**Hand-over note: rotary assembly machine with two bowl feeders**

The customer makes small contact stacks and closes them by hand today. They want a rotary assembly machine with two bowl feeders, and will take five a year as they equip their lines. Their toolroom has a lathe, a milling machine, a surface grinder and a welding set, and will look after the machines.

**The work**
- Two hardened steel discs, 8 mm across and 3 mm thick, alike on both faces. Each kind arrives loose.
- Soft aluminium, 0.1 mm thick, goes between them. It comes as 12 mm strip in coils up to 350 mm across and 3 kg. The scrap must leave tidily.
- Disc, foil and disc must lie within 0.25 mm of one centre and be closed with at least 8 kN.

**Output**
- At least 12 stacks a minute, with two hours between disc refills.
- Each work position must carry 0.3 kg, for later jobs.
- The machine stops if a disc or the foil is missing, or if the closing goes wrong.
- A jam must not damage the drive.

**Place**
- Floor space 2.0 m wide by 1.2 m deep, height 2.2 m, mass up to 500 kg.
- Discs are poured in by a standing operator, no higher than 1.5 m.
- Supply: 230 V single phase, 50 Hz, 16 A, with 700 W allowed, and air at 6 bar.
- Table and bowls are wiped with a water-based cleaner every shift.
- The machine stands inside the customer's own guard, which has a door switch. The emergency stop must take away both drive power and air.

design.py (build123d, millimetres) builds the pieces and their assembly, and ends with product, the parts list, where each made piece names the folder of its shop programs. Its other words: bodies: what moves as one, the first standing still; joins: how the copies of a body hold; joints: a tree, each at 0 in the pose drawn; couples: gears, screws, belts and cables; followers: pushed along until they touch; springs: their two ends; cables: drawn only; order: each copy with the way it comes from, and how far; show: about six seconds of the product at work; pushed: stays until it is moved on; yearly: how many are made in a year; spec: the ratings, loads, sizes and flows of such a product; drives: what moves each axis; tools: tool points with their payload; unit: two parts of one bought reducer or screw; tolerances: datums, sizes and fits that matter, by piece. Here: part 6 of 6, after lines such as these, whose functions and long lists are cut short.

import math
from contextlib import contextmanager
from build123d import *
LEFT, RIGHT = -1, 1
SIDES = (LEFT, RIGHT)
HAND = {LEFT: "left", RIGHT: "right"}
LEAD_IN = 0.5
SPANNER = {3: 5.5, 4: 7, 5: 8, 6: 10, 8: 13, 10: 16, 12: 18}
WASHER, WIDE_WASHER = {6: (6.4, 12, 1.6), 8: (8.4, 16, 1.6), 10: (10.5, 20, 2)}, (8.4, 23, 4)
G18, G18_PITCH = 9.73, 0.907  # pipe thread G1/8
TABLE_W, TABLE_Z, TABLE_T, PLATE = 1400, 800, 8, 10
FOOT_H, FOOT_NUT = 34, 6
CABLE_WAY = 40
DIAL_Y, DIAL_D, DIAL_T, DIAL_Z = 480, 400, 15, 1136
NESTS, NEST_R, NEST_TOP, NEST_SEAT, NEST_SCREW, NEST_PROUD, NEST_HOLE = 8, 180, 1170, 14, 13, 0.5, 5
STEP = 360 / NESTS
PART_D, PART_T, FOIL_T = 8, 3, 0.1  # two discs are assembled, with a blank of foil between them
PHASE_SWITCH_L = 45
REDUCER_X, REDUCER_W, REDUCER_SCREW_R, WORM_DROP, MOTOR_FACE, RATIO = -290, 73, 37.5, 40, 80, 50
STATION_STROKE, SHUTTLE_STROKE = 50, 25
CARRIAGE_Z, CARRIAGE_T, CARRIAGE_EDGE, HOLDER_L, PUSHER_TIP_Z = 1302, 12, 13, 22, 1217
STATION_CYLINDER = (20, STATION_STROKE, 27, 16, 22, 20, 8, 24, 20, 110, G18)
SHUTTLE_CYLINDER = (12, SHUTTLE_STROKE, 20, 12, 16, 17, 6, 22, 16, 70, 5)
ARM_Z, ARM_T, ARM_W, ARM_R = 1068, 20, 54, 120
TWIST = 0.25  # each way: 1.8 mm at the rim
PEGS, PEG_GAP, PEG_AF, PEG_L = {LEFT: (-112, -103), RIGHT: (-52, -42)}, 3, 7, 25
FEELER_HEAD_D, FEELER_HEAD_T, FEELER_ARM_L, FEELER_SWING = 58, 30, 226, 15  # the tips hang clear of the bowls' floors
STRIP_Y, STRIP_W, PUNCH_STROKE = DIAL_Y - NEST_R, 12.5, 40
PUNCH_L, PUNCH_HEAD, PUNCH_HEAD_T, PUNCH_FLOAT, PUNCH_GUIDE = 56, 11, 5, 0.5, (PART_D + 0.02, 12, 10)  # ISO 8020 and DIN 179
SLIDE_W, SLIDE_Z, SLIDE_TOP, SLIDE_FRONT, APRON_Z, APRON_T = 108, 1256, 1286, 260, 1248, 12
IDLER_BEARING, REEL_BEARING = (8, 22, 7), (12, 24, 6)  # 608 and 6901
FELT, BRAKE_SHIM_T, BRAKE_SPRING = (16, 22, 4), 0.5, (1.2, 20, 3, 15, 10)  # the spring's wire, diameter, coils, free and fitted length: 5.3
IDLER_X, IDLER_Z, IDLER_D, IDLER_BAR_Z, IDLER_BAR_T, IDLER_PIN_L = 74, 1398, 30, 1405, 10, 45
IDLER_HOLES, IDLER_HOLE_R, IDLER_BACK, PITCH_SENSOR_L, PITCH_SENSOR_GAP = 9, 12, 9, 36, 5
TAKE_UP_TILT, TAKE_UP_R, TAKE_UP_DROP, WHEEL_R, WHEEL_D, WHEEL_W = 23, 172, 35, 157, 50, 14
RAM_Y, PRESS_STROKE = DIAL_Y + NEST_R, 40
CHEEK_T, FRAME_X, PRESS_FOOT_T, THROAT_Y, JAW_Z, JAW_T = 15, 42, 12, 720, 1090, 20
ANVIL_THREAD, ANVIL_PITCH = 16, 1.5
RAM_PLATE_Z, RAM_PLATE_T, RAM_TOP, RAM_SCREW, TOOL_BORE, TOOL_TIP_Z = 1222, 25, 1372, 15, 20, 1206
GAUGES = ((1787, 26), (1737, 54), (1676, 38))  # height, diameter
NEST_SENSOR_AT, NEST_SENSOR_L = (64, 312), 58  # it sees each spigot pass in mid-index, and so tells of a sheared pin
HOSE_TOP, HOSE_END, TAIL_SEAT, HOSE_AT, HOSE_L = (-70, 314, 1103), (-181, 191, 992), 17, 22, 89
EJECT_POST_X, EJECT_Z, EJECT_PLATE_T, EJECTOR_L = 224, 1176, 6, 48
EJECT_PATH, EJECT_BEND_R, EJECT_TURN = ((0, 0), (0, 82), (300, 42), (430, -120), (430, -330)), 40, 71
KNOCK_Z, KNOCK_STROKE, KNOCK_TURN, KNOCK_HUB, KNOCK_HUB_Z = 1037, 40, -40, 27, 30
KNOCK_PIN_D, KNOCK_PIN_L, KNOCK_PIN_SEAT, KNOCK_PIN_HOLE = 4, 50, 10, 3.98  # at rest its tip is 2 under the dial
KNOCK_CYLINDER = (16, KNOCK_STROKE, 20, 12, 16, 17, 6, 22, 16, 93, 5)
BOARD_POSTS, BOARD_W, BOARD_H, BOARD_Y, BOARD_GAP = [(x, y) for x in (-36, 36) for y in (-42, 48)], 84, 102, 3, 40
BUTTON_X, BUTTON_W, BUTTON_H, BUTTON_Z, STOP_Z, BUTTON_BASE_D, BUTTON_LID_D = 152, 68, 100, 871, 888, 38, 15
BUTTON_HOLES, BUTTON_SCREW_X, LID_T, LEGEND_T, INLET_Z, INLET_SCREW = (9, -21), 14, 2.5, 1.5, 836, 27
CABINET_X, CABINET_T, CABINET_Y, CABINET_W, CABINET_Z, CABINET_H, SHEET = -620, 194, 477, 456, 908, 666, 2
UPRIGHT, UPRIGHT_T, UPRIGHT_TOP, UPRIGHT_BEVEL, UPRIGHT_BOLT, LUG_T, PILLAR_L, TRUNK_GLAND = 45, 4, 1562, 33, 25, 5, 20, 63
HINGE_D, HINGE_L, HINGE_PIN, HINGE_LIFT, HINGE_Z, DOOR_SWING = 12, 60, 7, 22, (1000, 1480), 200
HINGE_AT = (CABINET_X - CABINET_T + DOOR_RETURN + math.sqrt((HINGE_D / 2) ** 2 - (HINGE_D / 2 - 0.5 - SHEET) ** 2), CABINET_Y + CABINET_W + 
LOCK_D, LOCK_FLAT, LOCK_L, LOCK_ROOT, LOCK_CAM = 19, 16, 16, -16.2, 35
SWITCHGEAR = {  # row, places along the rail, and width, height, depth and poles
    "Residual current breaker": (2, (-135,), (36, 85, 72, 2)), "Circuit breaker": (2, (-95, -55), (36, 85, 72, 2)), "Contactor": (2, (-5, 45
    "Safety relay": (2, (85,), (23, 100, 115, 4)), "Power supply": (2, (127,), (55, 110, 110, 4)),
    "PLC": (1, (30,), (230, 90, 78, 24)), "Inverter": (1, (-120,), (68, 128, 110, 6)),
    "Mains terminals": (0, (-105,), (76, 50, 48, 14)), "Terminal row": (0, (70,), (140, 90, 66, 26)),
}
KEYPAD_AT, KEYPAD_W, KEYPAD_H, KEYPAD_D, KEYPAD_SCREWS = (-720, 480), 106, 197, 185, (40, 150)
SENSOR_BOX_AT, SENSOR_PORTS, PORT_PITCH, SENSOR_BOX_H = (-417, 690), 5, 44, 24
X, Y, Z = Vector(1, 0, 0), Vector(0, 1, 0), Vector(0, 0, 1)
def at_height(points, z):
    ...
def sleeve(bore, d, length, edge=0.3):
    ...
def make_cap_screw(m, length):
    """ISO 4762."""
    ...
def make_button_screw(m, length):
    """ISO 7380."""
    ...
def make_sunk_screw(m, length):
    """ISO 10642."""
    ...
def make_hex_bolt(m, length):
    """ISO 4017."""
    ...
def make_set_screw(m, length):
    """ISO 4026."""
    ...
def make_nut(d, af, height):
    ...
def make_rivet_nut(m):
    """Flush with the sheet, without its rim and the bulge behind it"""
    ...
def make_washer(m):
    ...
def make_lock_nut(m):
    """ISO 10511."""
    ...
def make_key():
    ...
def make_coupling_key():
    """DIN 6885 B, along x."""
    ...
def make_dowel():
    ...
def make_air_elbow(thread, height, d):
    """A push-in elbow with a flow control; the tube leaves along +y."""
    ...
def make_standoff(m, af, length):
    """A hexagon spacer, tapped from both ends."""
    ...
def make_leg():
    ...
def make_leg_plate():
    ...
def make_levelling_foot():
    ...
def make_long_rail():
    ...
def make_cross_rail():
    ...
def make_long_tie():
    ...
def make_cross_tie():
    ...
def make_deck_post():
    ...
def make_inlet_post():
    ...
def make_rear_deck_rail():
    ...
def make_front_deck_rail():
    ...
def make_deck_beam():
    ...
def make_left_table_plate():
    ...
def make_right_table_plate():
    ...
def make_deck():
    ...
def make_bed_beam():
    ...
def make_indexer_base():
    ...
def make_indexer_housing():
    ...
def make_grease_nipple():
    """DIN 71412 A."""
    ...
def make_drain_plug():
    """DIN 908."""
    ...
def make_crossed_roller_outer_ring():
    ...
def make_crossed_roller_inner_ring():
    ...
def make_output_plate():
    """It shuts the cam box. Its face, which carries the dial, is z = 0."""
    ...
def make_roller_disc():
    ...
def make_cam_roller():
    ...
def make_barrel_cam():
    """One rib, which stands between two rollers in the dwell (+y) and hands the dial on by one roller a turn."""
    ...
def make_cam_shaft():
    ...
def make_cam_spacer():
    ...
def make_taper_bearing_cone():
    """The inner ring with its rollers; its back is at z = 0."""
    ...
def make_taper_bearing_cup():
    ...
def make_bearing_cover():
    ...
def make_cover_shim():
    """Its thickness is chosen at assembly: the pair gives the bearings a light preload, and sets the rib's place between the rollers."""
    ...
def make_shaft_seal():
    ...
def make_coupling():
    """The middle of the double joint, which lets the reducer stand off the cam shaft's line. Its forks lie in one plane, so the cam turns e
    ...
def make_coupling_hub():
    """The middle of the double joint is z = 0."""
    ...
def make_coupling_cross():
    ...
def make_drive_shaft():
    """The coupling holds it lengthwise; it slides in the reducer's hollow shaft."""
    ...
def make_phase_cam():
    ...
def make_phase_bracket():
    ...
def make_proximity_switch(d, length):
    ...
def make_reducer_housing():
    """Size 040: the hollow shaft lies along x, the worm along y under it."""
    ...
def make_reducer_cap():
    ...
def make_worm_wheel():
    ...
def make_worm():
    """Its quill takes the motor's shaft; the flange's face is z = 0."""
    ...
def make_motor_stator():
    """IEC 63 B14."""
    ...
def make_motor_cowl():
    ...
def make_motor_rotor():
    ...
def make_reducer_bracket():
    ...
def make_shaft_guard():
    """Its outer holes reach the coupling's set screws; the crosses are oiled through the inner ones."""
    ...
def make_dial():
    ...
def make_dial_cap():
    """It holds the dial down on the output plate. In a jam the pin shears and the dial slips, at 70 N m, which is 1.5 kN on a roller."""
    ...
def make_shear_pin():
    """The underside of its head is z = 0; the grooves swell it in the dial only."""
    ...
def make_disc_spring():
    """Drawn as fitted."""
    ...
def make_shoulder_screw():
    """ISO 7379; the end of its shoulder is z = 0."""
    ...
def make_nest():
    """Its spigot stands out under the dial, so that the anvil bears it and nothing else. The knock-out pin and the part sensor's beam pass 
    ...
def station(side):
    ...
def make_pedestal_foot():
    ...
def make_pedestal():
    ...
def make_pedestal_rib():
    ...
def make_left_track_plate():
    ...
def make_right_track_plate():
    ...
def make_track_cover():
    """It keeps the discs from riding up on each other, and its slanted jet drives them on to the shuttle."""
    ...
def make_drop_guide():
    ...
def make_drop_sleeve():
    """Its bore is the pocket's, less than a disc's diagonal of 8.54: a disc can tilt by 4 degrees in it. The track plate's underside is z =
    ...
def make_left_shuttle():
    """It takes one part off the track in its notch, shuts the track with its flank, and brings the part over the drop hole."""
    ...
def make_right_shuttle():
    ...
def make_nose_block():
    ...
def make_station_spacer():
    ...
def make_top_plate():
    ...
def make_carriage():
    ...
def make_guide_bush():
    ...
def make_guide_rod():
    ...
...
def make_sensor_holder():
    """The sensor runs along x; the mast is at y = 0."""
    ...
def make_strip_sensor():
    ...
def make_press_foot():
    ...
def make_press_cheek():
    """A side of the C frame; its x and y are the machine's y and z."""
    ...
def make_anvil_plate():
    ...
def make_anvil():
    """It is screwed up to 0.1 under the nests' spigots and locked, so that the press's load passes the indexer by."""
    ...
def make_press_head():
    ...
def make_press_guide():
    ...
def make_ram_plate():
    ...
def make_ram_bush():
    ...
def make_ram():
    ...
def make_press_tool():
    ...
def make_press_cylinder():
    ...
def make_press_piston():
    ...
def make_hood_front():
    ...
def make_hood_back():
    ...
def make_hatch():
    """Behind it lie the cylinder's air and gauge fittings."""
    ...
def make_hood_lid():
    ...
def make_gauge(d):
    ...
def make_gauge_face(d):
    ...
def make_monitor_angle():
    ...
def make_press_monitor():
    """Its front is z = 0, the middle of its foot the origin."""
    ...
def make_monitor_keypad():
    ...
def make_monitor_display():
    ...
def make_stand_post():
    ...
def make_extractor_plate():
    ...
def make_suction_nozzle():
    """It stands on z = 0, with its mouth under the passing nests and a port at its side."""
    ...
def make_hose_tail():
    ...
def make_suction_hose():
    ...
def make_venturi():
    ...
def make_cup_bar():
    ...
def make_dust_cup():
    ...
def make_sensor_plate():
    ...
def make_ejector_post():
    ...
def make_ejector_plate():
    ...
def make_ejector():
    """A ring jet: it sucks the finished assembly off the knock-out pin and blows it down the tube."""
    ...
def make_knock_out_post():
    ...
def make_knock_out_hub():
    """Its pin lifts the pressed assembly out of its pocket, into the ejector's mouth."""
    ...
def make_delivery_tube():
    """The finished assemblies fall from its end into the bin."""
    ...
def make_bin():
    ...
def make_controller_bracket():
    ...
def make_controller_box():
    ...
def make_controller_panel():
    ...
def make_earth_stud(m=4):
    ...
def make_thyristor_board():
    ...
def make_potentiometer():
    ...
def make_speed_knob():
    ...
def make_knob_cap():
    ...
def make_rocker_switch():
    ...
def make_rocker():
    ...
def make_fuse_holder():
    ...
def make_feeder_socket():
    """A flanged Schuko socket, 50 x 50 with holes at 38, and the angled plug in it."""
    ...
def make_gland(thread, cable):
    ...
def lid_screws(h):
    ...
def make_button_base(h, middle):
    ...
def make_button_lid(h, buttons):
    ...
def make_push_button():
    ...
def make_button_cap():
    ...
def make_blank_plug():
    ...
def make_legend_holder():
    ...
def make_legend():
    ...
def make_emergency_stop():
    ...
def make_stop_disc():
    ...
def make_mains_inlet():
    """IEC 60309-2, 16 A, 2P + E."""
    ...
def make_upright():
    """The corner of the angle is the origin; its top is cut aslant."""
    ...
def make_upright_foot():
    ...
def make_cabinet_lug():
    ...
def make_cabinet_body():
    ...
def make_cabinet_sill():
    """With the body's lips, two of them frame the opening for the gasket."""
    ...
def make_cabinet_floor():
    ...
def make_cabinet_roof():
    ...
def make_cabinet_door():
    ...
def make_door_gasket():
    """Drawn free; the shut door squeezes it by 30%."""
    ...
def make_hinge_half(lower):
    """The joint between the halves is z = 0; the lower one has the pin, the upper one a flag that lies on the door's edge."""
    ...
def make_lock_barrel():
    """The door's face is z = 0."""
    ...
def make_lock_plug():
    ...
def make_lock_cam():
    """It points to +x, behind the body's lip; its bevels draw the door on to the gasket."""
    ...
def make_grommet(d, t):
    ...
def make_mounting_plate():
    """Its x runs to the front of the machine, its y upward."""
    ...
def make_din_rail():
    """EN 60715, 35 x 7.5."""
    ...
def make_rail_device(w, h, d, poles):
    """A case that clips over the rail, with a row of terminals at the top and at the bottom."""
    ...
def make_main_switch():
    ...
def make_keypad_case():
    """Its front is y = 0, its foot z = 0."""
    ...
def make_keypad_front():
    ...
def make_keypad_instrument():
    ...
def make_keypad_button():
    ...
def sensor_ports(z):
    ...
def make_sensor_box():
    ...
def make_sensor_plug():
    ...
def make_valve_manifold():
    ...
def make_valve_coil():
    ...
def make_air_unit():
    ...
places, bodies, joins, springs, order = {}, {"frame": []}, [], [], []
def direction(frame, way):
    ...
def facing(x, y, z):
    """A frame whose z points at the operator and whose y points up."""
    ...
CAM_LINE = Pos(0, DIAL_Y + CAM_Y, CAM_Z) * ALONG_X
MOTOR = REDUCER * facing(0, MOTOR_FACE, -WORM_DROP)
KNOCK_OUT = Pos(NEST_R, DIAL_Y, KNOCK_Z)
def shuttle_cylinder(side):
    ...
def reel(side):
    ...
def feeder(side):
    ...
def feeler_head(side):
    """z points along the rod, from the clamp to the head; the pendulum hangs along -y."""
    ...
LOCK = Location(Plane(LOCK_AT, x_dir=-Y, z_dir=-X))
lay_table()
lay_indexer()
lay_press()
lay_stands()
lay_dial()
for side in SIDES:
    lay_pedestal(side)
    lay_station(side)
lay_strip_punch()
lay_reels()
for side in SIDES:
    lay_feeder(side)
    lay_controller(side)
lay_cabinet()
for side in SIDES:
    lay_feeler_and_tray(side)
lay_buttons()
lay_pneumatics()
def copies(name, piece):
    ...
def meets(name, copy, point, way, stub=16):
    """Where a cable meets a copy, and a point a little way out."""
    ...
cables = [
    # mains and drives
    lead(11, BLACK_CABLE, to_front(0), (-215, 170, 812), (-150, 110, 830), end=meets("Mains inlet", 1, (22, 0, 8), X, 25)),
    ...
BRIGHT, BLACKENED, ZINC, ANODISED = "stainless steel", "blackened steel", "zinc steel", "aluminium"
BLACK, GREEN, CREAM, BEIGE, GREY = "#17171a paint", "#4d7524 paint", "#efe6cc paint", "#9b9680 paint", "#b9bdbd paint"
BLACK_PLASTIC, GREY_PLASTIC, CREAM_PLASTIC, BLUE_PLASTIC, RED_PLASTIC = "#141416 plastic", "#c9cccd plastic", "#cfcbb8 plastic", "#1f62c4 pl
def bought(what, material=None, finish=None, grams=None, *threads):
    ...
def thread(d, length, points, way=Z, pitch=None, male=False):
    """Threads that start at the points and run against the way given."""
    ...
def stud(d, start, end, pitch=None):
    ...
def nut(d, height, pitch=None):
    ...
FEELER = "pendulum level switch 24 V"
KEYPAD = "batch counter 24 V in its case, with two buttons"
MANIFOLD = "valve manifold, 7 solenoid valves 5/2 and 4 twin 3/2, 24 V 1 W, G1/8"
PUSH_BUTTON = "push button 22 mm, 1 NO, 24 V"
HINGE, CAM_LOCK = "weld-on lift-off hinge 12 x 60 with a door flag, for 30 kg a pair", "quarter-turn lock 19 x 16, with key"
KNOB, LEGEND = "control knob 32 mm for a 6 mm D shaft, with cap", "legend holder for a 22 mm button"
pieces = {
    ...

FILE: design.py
    "Roof gland nut": bought("lock nut M20 x 1.5", "PA6", GREY_PLASTIC, 3, nut(20, 6, 1.5)),
    "Feeder socket": bought("flanged Schuko socket with the feeder's angled plug, 250 V 16 A, IP54", "PA6", BLUE_PLASTIC, 55),  # socket and plug as one piece
    "Trunk gland": bought("multiple cable gland M63 x 1.5, with strain relief for 20 cables", "PA6", GREY_PLASTIC, 90, stud(TRUNK_GLAND, 0, -10, 1.5)),
    "Trunk gland nut": bought("lock nut M63 x 1.5", "PA6", GREY_PLASTIC, 15, nut(TRUNK_GLAND, 8, 1.5)),
    "Grommet": bought("rubber grommet for a 40 mm hole in 10 mm plate", "rubber EPDM", "black rubber", 7),
    "Small grommet": bought("rubber grommet for a 12 mm hole", "rubber EPDM", "black rubber", 1),
    "Keypad case": bought(KEYPAD, "steel", BEIGE, 1700, thread(4, 7, [(0, y, 0) for y in KEYPAD_SCREWS], -Z)),
    "Keypad front": bought(KEYPAD, "aluminium", "#dfe2e6 paint", 130),
    "Keypad instrument": bought(KEYPAD, "plastic", "#5f9a74 plastic", 300),
    "Keypad button": bought(KEYPAD, "plastic", BLACK_PLASTIC, 10),
    "DIN rail": bought("mounting rail EN 60715, 35 x 7.5 x 340", "steel", ZINC, 115),
    "Door gasket": bought("self-adhesive soft foam tape 10 x 5, 2.2 m", "foam", "black rubber", 12),
    "Hinge lower half": bought(HINGE, "mild steel S235", BEIGE, 32),
    "Hinge upper half": bought(HINGE, "mild steel S235", BEIGE, 19),
    "Lock barrel": bought(CAM_LOCK, "zinc die-cast", "chrome", 18, stud(LOCK_D, 0, -LOCK_L, 1)),
    "Lock nut": bought("nut M19 x 1 for a quarter-turn lock", "steel", ZINC, 3, nut(LOCK_D, 3, 1)),
    "Lock cam": bought("cranked cam 35 for a quarter-turn lock, square 8", "steel", ZINC, 12),
    "Cam washer": bought("large washer ISO7093 M4, 12 x 1", "steel", ZINC, 0.8),
    "Lock plug": bought(CAM_LOCK, "zinc die-cast", ZINC, 16, thread(4, 8, [(0, 0, LOCK_ROOT - 1.8)], -Z)),
    "Residual current breaker": bought("residual current circuit breaker, 2 poles, 230 V 25 A, 30 mA, type F", "plastic", GREY_PLASTIC, 220),
    "Circuit breaker": bought("circuit breaker, 2 poles, 230 V C6", "plastic", GREY_PLASTIC, 230),
    "Power supply": bought("rail power supply 230 V to 24 V 5 A", "aluminium", ANODISED, 600),
    "Safety relay": bought("safety relay, 2 channels, 3 safety contacts of 6 A, 24 V, manual reset", "plastic", "#e0b814 plastic", 190),
    "PLC": bought("PLC 24 V, 32 inputs, 24 outputs of 0.5 A with a supply terminal of their own", "plastic", "#4c5258 plastic", 750),
    "Inverter": bought("frequency inverter 230 V single phase to three phases, 0.37 kW, with ramps, torque limit and motor protection, for rail mounting", "plastic", "#4c5258 plastic", 900),
    "Contactor": bought("contactor 4 kW, coil 24 V", "plastic", GREY_PLASTIC, 300),
    "Mains terminals": bought("row of 14 rail terminals 2.5 mm2, 230 V, with earth terminals and a cover", "plastic", "#8d9092 plastic", 150),
    "Terminal row": bought("row of 26 triple-deck rail terminals 1.5 mm2, for 24 V", "plastic", "#8d9092 plastic", 480),
    "Main switch": bought("main switch, 2 poles, 230 V 16 A, 22 mm, lockable, with terminal covers", "plastic", RED_PLASTIC, 120, stud(22, 0, -12, 1.5)),
    "Button nut": bought("lock nut M22 x 1.5", "PA6", BLACK_PLASTIC, 3, nut(22, 6, 1.5)),
    **{f"{hand.title()} feeler head": bought(FEELER, "plastic", BLACK_PLASTIC, 90, thread(4, 5, [(0, 11, -FEELER_HEAD_T / 2 - 7)], Y)) for hand in HAND.values()},
    "Cord grip": bought("rubber cord grip for an 8 mm bore and a 5 mm cable", "rubber EPDM", "black rubber", 1),
    "Feeler pendulum": bought(FEELER, "plastic", BLACK_PLASTIC, 16),
    "Mains inlet": bought("CEE appliance inlet 230 V 16 A, 3 poles", "PA6", "#c5c8bc plastic", 120),
    "Button box": bought("button enclosure 68 x 100, base", "PC", CREAM_PLASTIC, 70, thread(4, 12, at_height(lid_screws(BUTTON_H), BUTTON_BASE_D))),
    "Button lid": bought("button enclosure 68 x 100, lid with two 22 mm holes", "PC", CREAM_PLASTIC, 40),
    "Stop box": bought("button enclosure 68 x 68, base", "PC", CREAM_PLASTIC, 50, thread(4, 12, at_height(lid_screws(BUTTON_W), BUTTON_BASE_D))),
    "Stop lid": bought("button enclosure 68 x 68, lid with one 22 mm hole", "PC", CREAM_PLASTIC, 30),
    "Legend holder": bought(LEGEND, "plastic", BLACK_PLASTIC, 2),
    "Legend": bought(LEGEND, "aluminium", "#d5d7d2 paint", 1),
    "Push button": bought(PUSH_BUTTON, "plastic", BLACK_PLASTIC, 35, stud(22, 0, -13, 1.5)),
    "Green cap": bought(PUSH_BUTTON, "plastic", "#1c9a48 plastic", 1),
    "Black cap": bought(PUSH_BUTTON, "plastic", BLACK_PLASTIC, 1),
    "Blank plug": bought("blanking plug 22 mm", "plastic", "#8f9490 plastic", 6, stud(22, 0, -10, 1.5)),
    "Stop disc": bought("emergency stop disc 73, for a 22 mm hole", "plastic", "#e3b90f plastic", 8),
    "Emergency stop": bought("emergency stop button 22 mm, latching, 2 NC, 24 V", "plastic", RED_PLASTIC, 60, stud(22, 0, -13, 1.5)),
    "Sensor box": bought("sensor distribution box, 10 sockets M12, 20 signals, 24 V", "PBT", "#3a3c3e plastic", 320, thread(12, 9, sensor_ports(SENSOR_BOX_H), pitch=1)),
    "Sensor plug": bought("twin plug M12, 4 poles, A-coded", "PA6", BLACK_PLASTIC, 20, stud(12, 0, -8, 1)),
    "Valve manifold": bought(MANIFOLD, "aluminium", ANODISED, 1450),
    "Valve coil": bought(MANIFOLD, "plastic", BLACK_PLASTIC, 40),
    "Bin": bought("small-parts bin 175 x 105 x 75", "PP", GREY_PLASTIC, 105),
    "Air unit": bought("filter regulator G1/4, 0.5 to 10 bar, with gauge, pressure switch and dump valve 24 V", "aluminium", "#7d848a paint", 900),
}
for name, planned in {  # where two made pieces screw together
    "Pusher holder": nut(8, HOLDER_L),
    "Pusher": stud(8, CARRIAGE_Z - HOLDER_L - PUSHER_TIP_Z + 12, CARRIAGE_Z - HOLDER_L - PUSHER_TIP_Z + 2.5),
    "Anvil plate": nut(ANVIL_THREAD, JAW_T, ANVIL_PITCH),
    "Anvil": stud(ANVIL_THREAD, 9, 1 - JAW_T, ANVIL_PITCH),
}.items():
    pieces[name]["threads"] = planned


# ---------------------------------------------------------------- motion


def joint(name, kind, frame, way, span=None, **more):
    said = {"name": name, "type": kind, "on": "frame", "moves": name, "at": list(frame.position), "axis": direction(frame, way), **more}
    return {**said, "range": list(span)} if span else said


def air_drive(name, cylinder, copy, back, out, speed):
    return {"joint": name, "by": [f"{cylinder} cylinder-{copy}", f"{cylinder} piston-{copy}"], "rated": back, "peak": out, "speed": speed}


joints = [
    joint("cam", "hinge", CAM_LINE, Z),
    joint("dial", "hinge", Pos(0, DIAL_Y, DIAL_Z), Z),
    joint("motor rotor", "hinge", MOTOR, Z),
    joint("punch", "slide", Pos(0, STRIP_Y, SLIDE_Z), -Z, (0, PUNCH_STROKE)),
    joint("ram", "slide", Pos(0, RAM_Y, RAM_PLATE_Z), -Z, (0, PRESS_STROKE)),
    joint("knock-out", "slide", KNOCK_OUT, Z, (0, KNOCK_STROKE)),
    joint("take-up wheel", "hinge", take_up(), -X),
    joint("door", "hinge", Pos(*HINGE_AT, HINGE_Z[0]), -Z, (0, DOOR_SWING), after={"door lock": 90}, holds_by="hand"),
    joint("door lock", "hinge", LOCK, Z, (0, 90), on="door", holds_by=["Lock barrel-1", "Lock plug-1"]),
]
drives = [
    {"joint": "cam", "by": ["Motor stator-1", "Motor rotor-1"], "rated": 42, "peak": 85, "speed": 162},
    {"joint": "take-up wheel", "by": ["Take-up motor-1", "Take-up shaft-1"], "rated": 0.9, "peak": 1.8, "speed": 120},
    air_drive("punch", "Punch", 1, 415, 483, 200),
    air_drive("ram", "Press", 1, 4200, 10000, 150),
    air_drive("knock-out", "Knock-out", 1, 104, 121, 200),
]
for copy, side in enumerate(SIDES, 1):
    hand = HAND[side]
    joints += [
        joint(f"{hand} carriage", "slide", station(side) * Pos(0, 0, CARRIAGE_Z), -Z, (0, STATION_STROKE), after={f"{hand} shuttle": SHUTTLE_STROKE}),
        joint(f"{hand} shuttle", "slide", shuttle_cylinder(side), -Z, (0, SHUTTLE_STROKE)),
        joint(f"{hand} bowl", "hinge", feeder(side) * Pos(0, 0, ARM_Z), Z * -side, (-TWIST, TWIST)),  # the leaning leaves also lift it by 0.2, which is 2 g
        joint(f"{hand} feeler", "hinge", feeler_head(side), Z * side, (0, FEELER_SWING), holds_by="load"),
        joint(f"{hand} reel", "hinge", reel(side), Z),
        joint(f"{hand} idler", "hinge", facing(side * IDLER_X, STRIP_Y, IDLER_Z), Z),
    ]
    drives += [
        air_drive(f"{hand} carriage", "Station", copy, 158, 188, 250),
        air_drive(f"{hand} shuttle", "Shuttle", copy, 51, 68, 200),
        {"joint": f"{hand} bowl", "by": [f"Magnet core-{2 * copy - 1}", f"Armature-{2 * copy - 1}"], "rated": 20, "peak": 29, "speed": 47},  # both magnets together
    ]

both = lambda name, value: {f"{HAND[side]} {name}": value for side in SIDES}
tools_at = lambda share: {**both("carriage", share * STATION_STROKE), "punch": share * PUNCH_STROKE, "ram": share * PRESS_STROKE, "knock-out": share * KNOCK_STROKE}
show = []
for turn in (1, 2):
    show += [
        {"move": {**both("shuttle", SHUTTLE_STROKE), **both("bowl", TWIST), **both("feeler", FEELER_SWING / turn)}, "seconds": 0.4},
        {"move": {**tools_at(1), **both("bowl", -TWIST)}, "seconds": 0.5},
        {"move": {**tools_at(0), **both("bowl", TWIST)}, "seconds": 0.5},
        {"move": {"cam": 360 * turn, **both("shuttle", 0), **both("bowl", 0), "take-up wheel": 114 * turn, "right reel": 18 * turn, **both("idler", 360 / IDLER_HOLES * turn)}, "seconds": 2.25, "steady": True},
    ]

if __name__ == "__main__":
    assembly = Compound(children=[
        *copies("Long rail", make_long_rail()),  # Long rail
        *copies("Long tie", make_long_tie()),  # Long tie
        *copies("Leg", make_leg()),  # Leg
        *copies("Leg plate", make_leg_plate()),  # Leg plate
        *copies("Cross tie", make_cross_tie()),  # Cross tie
        *copies("Cross rail", make_cross_rail()),  # Cross rail
        *copies("Inlet post", make_inlet_post()),  # Inlet post
        *copies("Deck post", make_deck_post()),  # Deck post
        *copies("Front deck rail", make_front_deck_rail()),  # Front deck rail
        *copies("Rear deck rail", make_rear_deck_rail()),  # Rear deck rail
        *copies("Deck beam", make_deck_beam()),  # Deck beam
        *copies("Rivet nut 6", make_rivet_nut(6)),  # Rivet nut 6
        *copies("Levelling foot", make_levelling_foot()),  # Levelling foot
        *copies("Foot nut", make_nut(12, SPANNER[12], FOOT_NUT)),  # Foot nut
        *copies("Left table plate", make_left_table_plate()),  # Left table plate
        *copies("Right table plate", make_right_table_plate()),  # Right table plate
        *copies("Deck", make_deck()),  # Deck
        *copies("Grommet", make_grommet(CABLE_WAY, PLATE)),  # Grommet
        *copies("Bed beam", make_bed_beam()),  # Bed beam
        *copies("Indexer housing", make_indexer_housing()),  # Indexer housing
        *copies("Crossed roller outer ring", make_crossed_roller_outer_ring()),  # Crossed roller outer ring
        *copies("Crossed roller inner ring", make_crossed_roller_inner_ring()),  # Crossed roller inner ring
        *copies("Output plate", make_output_plate()),  # Output plate
        *copies("Dowel", make_dowel()),  # Dowel
        *copies("Roller disc", make_roller_disc()),  # Roller disc
        *copies("Cam roller", make_cam_roller()),  # Cam roller
        *copies("Barrel cam", make_barrel_cam()),  # Barrel cam
        *copies("Cam shaft", make_cam_shaft()),  # Cam shaft
        *copies("Key", make_key()),  # Key
        *copies("Cam spacer", make_cam_spacer()),  # Cam spacer
        *copies("Taper bearing cone", make_taper_bearing_cone()),  # Taper bearing cone
        *copies("Taper bearing cup", make_taper_bearing_cup()),  # Taper bearing cup
        *copies("Cover shim", make_cover_shim()),  # Cover shim
        *copies("Bearing cover", make_bearing_cover()),  # Bearing cover
        *copies("Shaft seal", make_shaft_seal()),  # Shaft seal
        *copies("Indexer base", make_indexer_base()),  # Indexer base
        *copies("Grease nipple", make_grease_nipple()),  # Grease nipple
        *copies("Drain plug", make_drain_plug()),  # Drain plug
        *copies("Phase cam", make_phase_cam()),  # Phase cam
        *copies("Phase bracket", make_phase_bracket()),  # Phase bracket
        *copies("Phase switch", make_proximity_switch(12, PHASE_SWITCH_L)),  # Phase switch
        *copies("Sensor nut", make_nut(12, SPANNER[12], 6)),  # Sensor nut
        *copies("Coupling key", make_coupling_key()),  # Coupling key
        *copies("Coupling hub", make_coupling_hub()),  # Coupling hub
        *copies("Coupling cross", make_coupling_cross()),  # Coupling cross
        *copies("Coupling", make_coupling()),  # Coupling
        *copies("Reducer housing", make_reducer_housing()),  # Reducer housing
        *copies("Reducer cap", make_reducer_cap()),  # Reducer cap
        *copies("Worm wheel", make_worm_wheel()),  # Worm wheel
        *copies("Worm", make_worm()),  # Worm
        *copies("Motor stator", make_motor_stator()),  # Motor stator
        *copies("Motor cowl", make_motor_cowl()),  # Motor cowl
        *copies("Motor rotor", make_motor_rotor()),  # Motor rotor
        *copies("Reducer bracket", make_reducer_bracket()),  # Reducer bracket
        *copies("Shaft guard", make_shaft_guard()),  # Shaft guard
        *copies("Washer", make_washer(6)),  # Washer
        *copies("Large washer", make_washer(8)),  # Large washer
        *copies("Drive shaft", make_drive_shaft()),  # Drive shaft
        *copies("Press foot", make_press_foot()),  # Press foot
        *copies("Press cheek", make_press_cheek()),  # Press cheek
        *copies("Anvil plate", make_anvil_plate()),  # Anvil plate
        *copies("Press head", make_press_head()),  # Press head
        *copies("Press guide", make_press_guide()),  # Press guide
        *copies("Press cylinder", make_press_cylinder()),  # Press cylinder
        *copies("Press piston", make_press_piston()),  # Press piston
        *copies("Air elbow", make_air_elbow(G18, 22, 13)),  # Air elbow
        *copies("Ram", make_ram()),  # Ram
        *copies("Ram plate", make_ram_plate()),  # Ram plate
        *copies("Ram bush", make_ram_bush()),  # Ram bush
        *copies("Press tool", make_press_tool()),  # Press tool
        *copies("Anvil", make_anvil()),  # Anvil
        *copies("Anvil nut", make_nut(ANVIL_THREAD, 24, 8)),  # Anvil nut
        *copies("Hood front", make_hood_front()),  # Hood front
        *copies("Hood back", make_hood_back()),  # Hood back
        *copies("Hood lid", make_hood_lid()),  # Hood lid
        *copies("Rivet nut 4", make_rivet_nut(4)),  # Rivet nut 4
        *copies("Oil glass", make_gauge(GAUGES[0][1])),  # Oil glass
        *copies("Oil glass face", make_gauge_face(GAUGES[0][1])),  # Oil glass face
        *copies("Force gauge", make_gauge(GAUGES[1][1])),  # Force gauge
        *copies("Force gauge face", make_gauge_face(GAUGES[1][1])),  # Force gauge face
        *copies("Air gauge", make_gauge(GAUGES[2][1])),  # Air gauge
        *copies("Air gauge face", make_gauge_face(GAUGES[2][1])),  # Air gauge face
        *copies("Gauge nut", make_nut(G18, 14, 4)),  # Gauge nut
        *copies("Hatch", make_hatch()),  # Hatch
        *copies("Press monitor", make_press_monitor()),  # Press monitor
        *copies("Monitor keypad", make_monitor_keypad()),  # Monitor keypad
        *copies("Monitor display", make_monitor_display()),  # Monitor display
        *copies("Monitor angle", make_monitor_angle()),  # Monitor angle
        *copies("Stand post", make_stand_post()),  # Stand post
        *copies("Ejector post", make_ejector_post()),  # Ejector post
        *copies("Knock-out post", make_knock_out_post()),  # Knock-out post
        *copies("Knock-out cylinder", make_round_cylinder(KNOCK_CYLINDER, eye=False)),  # Knock-out cylinder
        *copies("Knock-out piston", make_piston_rod(KNOCK_CYLINDER)),  # Knock-out piston
        *copies("Knock-out switch band", make_band(KNOCK_CYLINDER[0] + 1.3)),  # Knock-out switch band

        *copies("Knock-out reed switch", make_reed_switch(KNOCK_CYLINDER[0])),  # Knock-out reed switch
        *copies("Knock-out nut", make_nut(6, SPANNER[6], 3)),  # Knock-out nut
        *copies("Knock-out hub", make_knock_out_hub()),  # Knock-out hub
        *copies("Knock-out pin", sleeve(0, KNOCK_PIN_D + 0.01, KNOCK_PIN_L)),  # Knock-out pin
        *copies("Cup bar", make_cup_bar()),  # Cup bar
        *copies("Dust cup", make_dust_cup()),  # Dust cup
        *copies("Extractor plate", make_extractor_plate()),  # Extractor plate
        *copies("Suction nozzle", make_suction_nozzle()),  # Suction nozzle
        *copies("Hose tail", make_hose_tail()),  # Hose tail
        *copies("Suction hose", make_suction_hose()),  # Suction hose
        *copies("Hose clip", make_band(19)),  # Hose clip
        *copies("Venturi", make_venturi()),  # Venturi
        *copies("Sensor plate", make_sensor_plate()),  # Sensor plate
        *copies("Nest sensor", make_proximity_switch(18, NEST_SENSOR_L)),  # Nest sensor
        *copies("Part sensor", make_proximity_switch(18, NEST_SENSOR_L)),  # Part sensor
        *copies("Large sensor nut", make_nut(18, 24, 4)),  # Large sensor nut
        *copies("Dial", make_dial()),  # Dial
        *copies("Nest", make_nest()),  # Nest
        *copies("Shear pin", make_shear_pin()),  # Shear pin
        *copies("Dial cap", make_dial_cap()),  # Dial cap
        *copies("Disc spring", make_disc_spring()),  # Disc spring
        *copies("Spring seat washer", make_washer(10)),  # Spring seat washer
        *copies("Shoulder screw", make_shoulder_screw()),  # Shoulder screw
        *copies("Ejector plate", make_ejector_plate()),  # Ejector plate
        *copies("Ejector", make_ejector()),  # Ejector
        *copies("Delivery tube", make_delivery_tube()),  # Delivery tube
        *copies("Pedestal foot", make_pedestal_foot()),  # Pedestal foot
        *copies("Pedestal", make_pedestal()),  # Pedestal
        *copies("Pedestal rib", make_pedestal_rib()),  # Pedestal rib
        *copies("Left track plate", make_left_track_plate()),  # Left track plate
        *copies("Guide bush", make_guide_bush()),  # Guide bush
        *copies("Drop guide", make_drop_guide()),  # Drop guide
        *copies("Drop sleeve", make_drop_sleeve()),  # Drop sleeve
        *copies("Track cover", make_track_cover()),  # Track cover
        *copies("Jet elbow", make_air_elbow(5, 15, 8)),  # Jet elbow
        *copies("Left shuttle", make_left_shuttle()),  # Left shuttle
        *copies("Nose block", make_nose_block()),  # Nose block
        *copies("Shuttle cylinder", make_round_cylinder(SHUTTLE_CYLINDER)),  # Shuttle cylinder
        *copies("Shuttle piston", make_piston_rod(SHUTTLE_CYLINDER)),  # Shuttle piston
        *copies("Shuttle nut", make_nut(6, SPANNER[6], 3)),  # Shuttle nut
        *copies("Shuttle switch band", make_band(SHUTTLE_CYLINDER[0] + 1.3)),  # Shuttle switch band
        *copies("Shuttle reed switch", make_reed_switch(SHUTTLE_CYLINDER[0])),  # Shuttle reed switch
        *copies("Small air elbow", make_air_elbow(5, 15, 8)),  # Small air elbow
        *copies("Station spacer", make_station_spacer()),  # Station spacer
        *copies("Carriage", make_carriage()),  # Carriage
        *copies("Guide rod", make_guide_rod()),  # Guide rod
        *copies("Top plate", make_top_plate()),  # Top plate
        *copies("Station cylinder", make_round_cylinder(STATION_CYLINDER)),  # Station cylinder
        *copies("Station piston", make_piston_rod(STATION_CYLINDER)),  # Station piston
        *copies("Station switch band", make_band(STATION_CYLINDER[0] + 1.3)),  # Station switch band
        *copies("Station reed switch", make_reed_switch(STATION_CYLINDER[0])),  # Station reed switch
        *copies("Pusher holder", make_pusher_holder()),  # Pusher holder
        *copies("Pusher", make_pusher()),  # Pusher
        *copies("Right track plate", make_right_track_plate()),  # Right track plate
        *copies("Right shuttle", make_right_shuttle()),  # Right shuttle
        *copies("Post foot", make_post_foot()),  # Post foot
        *copies("Reel post", make_reel_post()),  # Reel post
        *copies("Foot strap", make_foot_strap()),  # Foot strap
        *copies("Die block", make_die_block()),  # Die block
        *copies("Die bush", make_die_bush()),  # Die bush
        *copies("Die pillar", make_die_pillar()),  # Die pillar
        *copies("Stripper", make_stripper()),  # Stripper
        *copies("Punch guide", sleeve(*PUNCH_GUIDE)),  # Punch guide
        *copies("Small dowel", sleeve(0, 5, 20, LEAD_IN)),  # Small dowel
        *copies("Stop block", make_stop_block()),  # Stop block
        *copies("Punch slide", make_punch_slide()),  # Punch slide
        *copies("Pillar bush", make_pillar_bush()),  # Pillar bush
        *copies("Strip punch", make_strip_punch()),  # Strip punch
        *copies("Punch retainer", make_punch_retainer()),  # Punch retainer
        *copies("Cylinder saddle", make_cylinder_saddle()),  # Cylinder saddle
        *copies("Punch cylinder", make_punch_cylinder()),  # Punch cylinder
        *copies("Punch piston", make_punch_piston()),  # Punch piston
        *copies("Rod nut", make_nut(10, SPANNER[10], 5)),  # Rod nut
        *copies("Punch reed switch", make_punch_reed_switch()),  # Punch reed switch
        *copies("Mast", make_mast()),  # Mast
        *copies("Idler bar", make_idler_bar()),  # Idler bar
        *copies("Idler pin", make_idler_pin()),  # Idler pin
        *copies("Idler", make_idler()),  # Idler
        *copies("Idler bearing outer ring", make_bearing_outer(*IDLER_BEARING)),  # Idler bearing outer ring
        *copies("Idler bearing inner ring", make_bearing_inner(*IDLER_BEARING)),  # Idler bearing inner ring
        *copies("Pitch sensor", make_proximity_switch(5, PITCH_SENSOR_L)),  # Pitch sensor
        *copies("Small sensor nut", make_nut(5, SPANNER[5], 2.5)),  # Small sensor nut
        *copies("Cable saddle", make_cable_saddle()),  # Cable saddle
        *copies("Sensor holder", make_sensor_holder()),  # Sensor holder
        *copies("Strip sensor", make_strip_sensor()),  # Strip sensor
        *copies("Crossbar", make_crossbar()),  # Crossbar
        *copies("Motor wedge", make_motor_wedge()),  # Motor wedge
        *copies("Reel hub", make_reel_hub()),  # Reel hub
        *copies("Reel bearing outer ring", make_bearing_outer(*REEL_BEARING)),  # Reel bearing outer ring
        *copies("Reel bearing inner ring", make_bearing_inner(*REEL_BEARING)),  # Reel bearing inner ring
        *copies("Brake spring", make_brake_spring()),  # Brake spring
        *copies("Brake shim", sleeve(*FELT[:2], BRAKE_SHIM_T, 0)),  # Brake shim
        *copies("Drag felt", make_drag_felt()),  # Drag felt
        *copies("Reel spindle", make_reel_spindle()),  # Reel spindle
        *copies("Spindle collar", make_spindle_collar()),  # Spindle collar
        *copies("Spindle nut", make_lock_nut(10)),  # Spindle nut
        *copies("Take-up bracket", make_take_up_bracket()),  # Take-up bracket
        *copies("Take-up motor", make_take_up_motor()),  # Take-up motor
        *copies("Take-up end cap", make_take_up_end_cap()),  # Take-up end cap
        *copies("Take-up terminal", make_take_up_terminal()),  # Take-up terminal
        *copies("Take-up shaft", make_take_up_shaft()),  # Take-up shaft
        *copies("Friction wheel", make_friction_wheel()),  # Friction wheel
        *copies("Reel disc", make_reel_disc()),  # Reel disc
        *copies("Reel core", make_reel_core()),  # Reel core
        *copies("Reel washer", make_reel_washer()),  # Reel washer
        *copies("Reel knob", make_reel_knob()),  # Reel knob
        *copies("Feeder base", make_feeder_base()),  # Feeder base
        *copies("Spring block", make_spring_block()),  # Spring block
        *copies("Feeder gland", make_gland(12, 7)),  # Feeder gland
        *copies("Base stud", make_earth_stud()),  # Base stud
        *copies("Toothed washer", sleeve(4.3, 8, 0.5, 0)),  # Toothed washer
        *copies("Earth lock nut", make_lock_nut(4)),  # Earth lock nut
        *copies("Magnet bracket", make_magnet_bracket()),  # Magnet bracket
        *copies("Magnet core", make_magnet_core()),  # Magnet core
        *copies("Magnet coil", make_magnet_coil()),  # Magnet coil
        *copies("Armature", make_armature()),  # Armature
        *copies("Cross arm", make_cross_arm()),  # Cross arm
        *copies("Leaf spring", make_leaf_spring()),  # Leaf spring
        *copies("Leaf shim", make_leaf_shim()),  # Leaf shim
        *copies("Leaf clamp", make_leaf_clamp()),  # Leaf clamp
        *copies("Isolator", make_isolator()),  # Isolator
        *copies("Leg nut", make_nut(8, SPANNER[8], 4)),  # Leg nut
        *copies("Wide washer", sleeve(*WIDE_WASHER, 0)),  # Wide washer
        *copies("Feeder leg", make_feeder_leg()),  # Feeder leg
        *copies("Feeder cover", make_feeder_cover()),  # Feeder cover
        *copies("Cover band", make_cover_band()),  # Cover band
        *copies("Bowl foot", make_bowl_foot()),  # Bowl foot
        *copies("Left bowl", make_left_bowl()),  # Left bowl
        *copies("Left ramp", make_left_ramp()),  # Left ramp
        *copies("Left spiral", make_left_spiral()),  # Left spiral
        *copies("Left top ledge", make_left_top_ledge()),  # Left top ledge
        *copies("Outlet rail", make_outlet_rail()),  # Outlet rail
        *copies("Outlet cover", make_outlet_cover()),  # Outlet cover
        *copies("Rim guard", make_rim_guard()),  # Rim guard
        *copies("Rim lip", make_rim_lip()),  # Rim lip
        *copies("Wiper blade", make_wiper_blade()),  # Wiper blade
        *copies("Jet tube", make_jet_tube()),  # Jet tube
        *copies("Wiper peg", make_standoff(4, PEG_AF, PEG_L)),  # Wiper peg
        *copies("Cone spacer", make_cone_spacer()),  # Cone spacer
        *copies("Floor cone", make_floor_cone()),  # Floor cone
        *copies("Controller bracket", make_controller_bracket()),  # Controller bracket
        *copies("Controller box", make_controller_box()),  # Controller box
        *copies("Controller panel", make_controller_panel()),  # Controller panel
        *copies("Earth stud", make_earth_stud()),  # Earth stud
        *copies("Earth nut", make_nut(4, SPANNER[4], 3.2)),  # Earth nut
        *copies("Potentiometer", make_potentiometer()),  # Potentiometer
        *copies("Potentiometer nut", make_nut(10, 12, 2.5)),  # Potentiometer nut
        *copies("Speed knob", make_speed_knob()),  # Speed knob
        *copies("Knob cap", make_knob_cap()),  # Knob cap
        *copies("Rocker switch", make_rocker_switch()),  # Rocker switch
        *copies("Rocker", make_rocker()),  # Rocker
        *copies("Fuse holder", make_fuse_holder()),  # Fuse holder
        *copies("Gland", make_gland(12, 7)),  # Gland
        *copies("Gland nut", make_nut(12, 17, 5)),  # Gland nut
        *copies("Feeder socket", make_feeder_socket()),  # Feeder socket
        *copies("Board pillar", make_standoff(3, 5.5, BOARD_GAP)),  # Board pillar
        *copies("Thyristor board", make_thyristor_board()),  # Thyristor board
        *copies("Right bowl", make_right_bowl()),  # Right bowl
        *copies("Right ramp", make_right_ramp()),  # Right ramp
        *copies("Right spiral", make_right_spiral()),  # Right spiral
        *copies("Right top ledge", make_right_top_ledge()),  # Right top ledge
        *copies("Small wiper blade", make_small_wiper_blade()),  # Small wiper blade
        *copies("Jet nozzle", make_jet_nozzle()),  # Jet nozzle
        *copies("Outlet fairing", make_outlet_fairing()),  # Outlet fairing
        *copies("Upright foot", make_upright_foot()),  # Upright foot
        *copies("Upright", make_upright()),  # Upright
        *copies("Cabinet lug", make_cabinet_lug()),  # Cabinet lug
        *copies("Cabinet body", make_cabinet_body()),  # Cabinet body
        *copies("Cabinet sill", make_cabinet_sill()),  # Cabinet sill
        *copies("Cabinet floor", make_cabinet_floor()),  # Cabinet floor
        *copies("Cabinet roof", make_cabinet_roof()),  # Cabinet roof
        *copies("Small grommet", make_grommet(12, SHEET)),  # Small grommet
        *copies("Trunk gland", make_gland(TRUNK_GLAND, 54)),  # Trunk gland
        *copies("Trunk gland nut", make_nut(TRUNK_GLAND, 70, 8)),  # Trunk gland nut
        *copies("Cabinet stud", make_earth_stud(8)),  # Cabinet stud
        *copies("Cabinet earth nut", make_nut(8, SPANNER[8], 6.8)),  # Cabinet earth nut
        *copies("Roof gland", make_gland(20, 13)),  # Roof gland
        *copies("Roof gland nut", make_nut(20, 26, 6)),  # Roof gland nut
        *copies("Plate pillar", make_standoff(8, 13, PILLAR_L)),  # Plate pillar
        *copies("Keypad case", make_keypad_case()),  # Keypad case
        *copies("Keypad front", make_keypad_front()),  # Keypad front
        *copies("Keypad instrument", make_keypad_instrument()),  # Keypad instrument
        *copies("Keypad button", make_keypad_button()),  # Keypad button
        *copies("Mounting plate", make_mounting_plate()),  # Mounting plate
        *copies("DIN rail", make_din_rail()),  # DIN rail
        *copies("Residual current breaker", make_rail_device(*SWITCHGEAR["Residual current breaker"][2])),  # Residual current breaker
        *copies("Circuit breaker", make_rail_device(*SWITCHGEAR["Circuit breaker"][2])),  # Circuit breaker
        *copies("Power supply", make_rail_device(*SWITCHGEAR["Power supply"][2])),  # Power supply
        *copies("Safety relay", make_rail_device(*SWITCHGEAR["Safety relay"][2])),  # Safety relay
        *copies("PLC", make_rail_device(*SWITCHGEAR["PLC"][2])),  # PLC
        *copies("Inverter", make_rail_device(*SWITCHGEAR["Inverter"][2])),  # Inverter
        *copies("Contactor", make_rail_device(*SWITCHGEAR["Contactor"][2])),  # Contactor
        *copies("Mains terminals", make_rail_device(*SWITCHGEAR["Mains terminals"][2])),  # Mains terminals
        *copies("Terminal row", make_rail_device(*SWITCHGEAR["Terminal row"][2])),  # Terminal row
        *copies("Cabinet door", make_cabinet_door()),  # Cabinet door
        *copies("Door gasket", make_door_gasket()),  # Door gasket
        *copies("Lock barrel", make_lock_barrel()),  # Lock barrel
        *copies("Lock nut", make_nut(LOCK_D, 22, 3)),  # Lock nut
        *copies("Lock plug", make_lock_plug()),  # Lock plug
        *copies("Lock cam", make_lock_cam()),  # Lock cam
        *copies("Cam washer", sleeve(4.3, 12, 1, 0)),  # Cam washer
        *copies("Hinge lower half", make_hinge_half(True)),  # Hinge lower half
        *copies("Hinge upper half", make_hinge_half(False)),  # Hinge upper half
        *copies("Main switch", make_main_switch()),  # Main switch
        *copies("Button nut", make_nut(22, 25, 6)),  # Button nut
        *copies("Left feeler post", make_left_feeler_post()),  # Left feeler post
        *copies("Cross clamp", make_cross_clamp()),  # Cross clamp
        *copies("Feeler rod", make_feeler_rod()),  # Feeler rod
        *copies("Cord grip", make_cord_grip()),  # Cord grip
        *copies("Left feeler head", make_feeler_head(LEFT)),  # Left feeler head
        *copies("Feeler pendulum", make_feeler_pendulum()),  # Feeler pendulum
        *copies("Tray post", make_tray_post()),  # Tray post
        *copies("Tray arm", make_tray_arm()),  # Tray arm
        *copies("Refill tray", make_refill_tray()),  # Refill tray
        *copies("Tray buffer", make_tray_buffer()),  # Tray buffer
        *copies("Vibrator bracket", make_vibrator_bracket()),  # Vibrator bracket
        *copies("Tray vibrator", make_tray_vibrator()),  # Tray vibrator
        *copies("Vibrator nut", make_lock_nut(6)),  # Vibrator nut
        *copies("Right feeler post", make_right_feeler_post()),  # Right feeler post
        *copies("Right feeler head", make_feeler_head(RIGHT)),  # Right feeler head
        *copies("Mains inlet", make_mains_inlet()),  # Mains inlet
        *copies("Button box", make_button_base(BUTTON_H, BUTTON_Z)),  # Button box
        *copies("Button lid", make_button_lid(BUTTON_H, BUTTON_HOLES)),  # Button lid
        *copies("Legend holder", make_legend_holder()),  # Legend holder
        *copies("Legend", make_legend()),  # Legend
        *copies("Push button", make_push_button()),  # Push button
        *copies("Green cap", make_button_cap()),  # Green cap
        *copies("Blank plug", make_blank_plug()),  # Blank plug
        *copies("Stop box", make_button_base(BUTTON_W, STOP_Z)),  # Stop box
        *copies("Stop lid", make_button_lid(BUTTON_W, [0])),  # Stop lid
        *copies("Stop disc", make_stop_disc()),  # Stop disc
        *copies("Emergency stop", make_emergency_stop()),  # Emergency stop
        *copies("Black cap", make_button_cap()),  # Black cap
        *copies("Sensor box", make_sensor_box()),  # Sensor box
        *copies("Sensor plug", make_sensor_plug()),  # Sensor plug
        *copies("Valve manifold", make_valve_manifold()),  # Valve manifold
        *copies("Valve coil", make_valve_coil()),  # Valve coil
        *copies("Air unit", make_air_unit()),  # Air unit
        *copies("Bin", make_bin()),  # Bin
        *copies("Button screw M6x20", make_button_screw(6, 20)),  # Button screw M6x20
        *copies("Cap screw M8x70", make_cap_screw(8, 70)),  # Cap screw M8x70
        *copies("Cap screw M5x25", make_cap_screw(5, 25)),  # Cap screw M5x25
        *copies("Cap screw M5x20", make_cap_screw(5, 20)),  # Cap screw M5x20
        *copies("Cap screw M6x16", make_cap_screw(6, 16)),  # Cap screw M6x16
        *copies("Cap screw M5x12", make_cap_screw(5, 12)),  # Cap screw M5x12
        *copies("Cap screw M8x100", make_cap_screw(8, 100)),  # Cap screw M8x100
        *copies("Cap screw M8x20", make_cap_screw(8, 20)),  # Cap screw M8x20
        *copies("Set screw M5x8", make_set_screw(5, 8)),  # Set screw M5x8
        *copies("Hex bolt M5x16", make_hex_bolt(5, 16)),  # Hex bolt M5x16
        *copies("Hex bolt with thread lock M8x16", make_hex_bolt(8, 16)),  # Hex bolt with thread lock M8x16
        *copies("Set screw M6x8", make_set_screw(6, 8)),  # Set screw M6x8
        *copies("Cap screw M10x35", make_cap_screw(10, 35)),  # Cap screw M10x35
        *copies("Cap screw M6x20", make_cap_screw(6, 20)),  # Cap screw M6x20
        *copies("Set screw M6x16", make_set_screw(6, 16)),  # Set screw M6x16
        *copies("Cap screw M10x25", make_cap_screw(10, 25)),  # Cap screw M10x25
        *copies("Button screw M4x10", make_button_screw(4, 10)),  # Button screw M4x10
        *copies("Button screw M5x10", make_button_screw(5, 10)),  # Button screw M5x10
        *copies("Button screw M4x12", make_button_screw(4, 12)),  # Button screw M4x12
        *copies("Cap screw M8x25", make_cap_screw(8, 25)),  # Cap screw M8x25
        *copies("Cap screw M5x10", make_cap_screw(5, 10)),  # Cap screw M5x10
        *copies("Button screw M6x12", make_button_screw(6, 12)),  # Button screw M6x12
        *copies("Cap screw M4x16", make_cap_screw(4, 16)),  # Cap screw M4x16
        *copies("Cap screw M6x25", make_cap_screw(6, 25)),  # Cap screw M6x25
        *copies("Set screw M4x5", make_set_screw(4, 5)),  # Set screw M4x5
        *copies("Cap screw M5x35", make_cap_screw(5, 35)),  # Cap screw M5x35
        *copies("Cap screw M8x150", make_cap_screw(8, 150)),  # Cap screw M8x150
        *copies("Countersunk screw M8x25", make_sunk_screw(8, 25)),  # Countersunk screw M8x25
        *copies("Cap screw M8x30", make_cap_screw(8, 30)),  # Cap screw M8x30
        *copies("Cap screw M5x90", make_cap_screw(5, 90)),  # Cap screw M5x90
        *copies("Countersunk screw M3x10", make_sunk_screw(3, 10)),  # Countersunk screw M3x10
        *copies("Cap screw M4x20", make_cap_screw(4, 20)),  # Cap screw M4x20
        *copies("Button screw M5x16", make_button_screw(5, 16)),  # Button screw M5x16
        *copies("Button screw M5x8", make_button_screw(5, 8)),  # Button screw M5x8
        *copies("Button screw M4x25", make_button_screw(4, 25)),  # Button screw M4x25
        *copies("Cap screw M4x10", make_cap_screw(4, 10)),  # Cap screw M4x10
        *copies("Cap screw M3x8", make_cap_screw(3, 8)),  # Cap screw M3x8
        *copies("Button screw M4x8", make_button_screw(4, 8)),  # Button screw M4x8
        *copies("Cap screw M6x12", make_cap_screw(6, 12)),  # Cap screw M6x12
        *copies("Button screw M6x35", make_button_screw(6, 35)),  # Button screw M6x35
        *copies("Hex bolt with thread lock M8x40", make_hex_bolt(8, 40)),  # Hex bolt with thread lock M8x40
        *copies("Button screw M6x10", make_button_screw(6, 10)),  # Button screw M6x10
        *copies("Button screw M3x8", make_button_screw(3, 8)),  # Button screw M3x8
        *copies("Cap screw M8x16", make_cap_screw(8, 16)),  # Cap screw M8x16
        *copies("Hex bolt M8x20", make_hex_bolt(8, 20)),  # Hex bolt M8x20
        *copies("Hex bolt M8x10", make_hex_bolt(8, 10)),  # Hex bolt M8x10
        *copies("Cap screw M4x12", make_cap_screw(4, 12)),  # Cap screw M4x12
        *copies("Lid screw M4x20", make_cap_screw(4, 20)),  # Lid screw M4x20
        *copies("Cap screw M4x30", make_cap_screw(4, 30)),  # Cap screw M4x30
        *copies("Cap screw M3x16", make_cap_screw(3, 16)),  # Cap screw M3x16
        *copies("Button screw M4x5", make_button_screw(4, 5)),  # Button screw M4x5
    ])

product = {
    "name": "Rotary assembly machine with two bowl feeders",
    "yearly": 5,
    "pieces": pieces,
    "bodies": bodies,
    "joins": joins,
    "joints": joints,
    "couples": [
        {"follows": "motor rotor", "drive": "cam", "ratio": RATIO, "between": ["Worm-1", "Worm wheel-1"], "unit": True},
        {"follows": "left reel", "drive": "take-up wheel", "ratio": WHEEL_D / 2 / WHEEL_R, "between": ["Reel disc-1", "Friction wheel-1"], "friction": True},  # at right angles, on the disc's back
    ],
    "followers": [{"joint": "dial", "between": [f"Cam roller-{k + 1}", "Barrel cam-1"], "pushed": True} for k in range(NESTS)],
    "springs": springs,
    "tolerances": {"together": [["Die block", "Stripper"], ["Dial", "Output plate"], *[["Deck", foot] for foot in ("Press foot", "Post foot", "Pedestal foot")]]},
    "drives": drives,
    "tools": [{"on": "Nest-1", "at": [NEST_R, DIAL_Y, NEST_TOP], "payload_kg": 0.3}],
    "cables": cables,
    "order": order,
    "show": show,
    "spec": {
        "grams": 380000,
        "volts": 230,
        "watts": 700,
        "flows": [
            {"of": "air", "bar": 0.2, "in": [NEST_R, DIAL_Y, EJECT_Z], "out": list(meets("Delivery tube", 1, (EJECT_PATH[-1][0], 0, EJECT_PATH[-1][1]), (-2, 0, 2), 1)[1]), "bore": PART_D + 2},
            {"of": "air", "bar": 0.2, "in": [*HOSE_TOP[:2], DIAL_Z - 10], "out": list(meets("Venturi", 1, (0, 0, 84), Z)[0]), "bore": 5},
        ],
        "work": [{"drive": "cam", "by": "motor", "out": "dial", "travel": STEP, "newtons": 20000, "rated": 42000}],  # N mm
    },
}
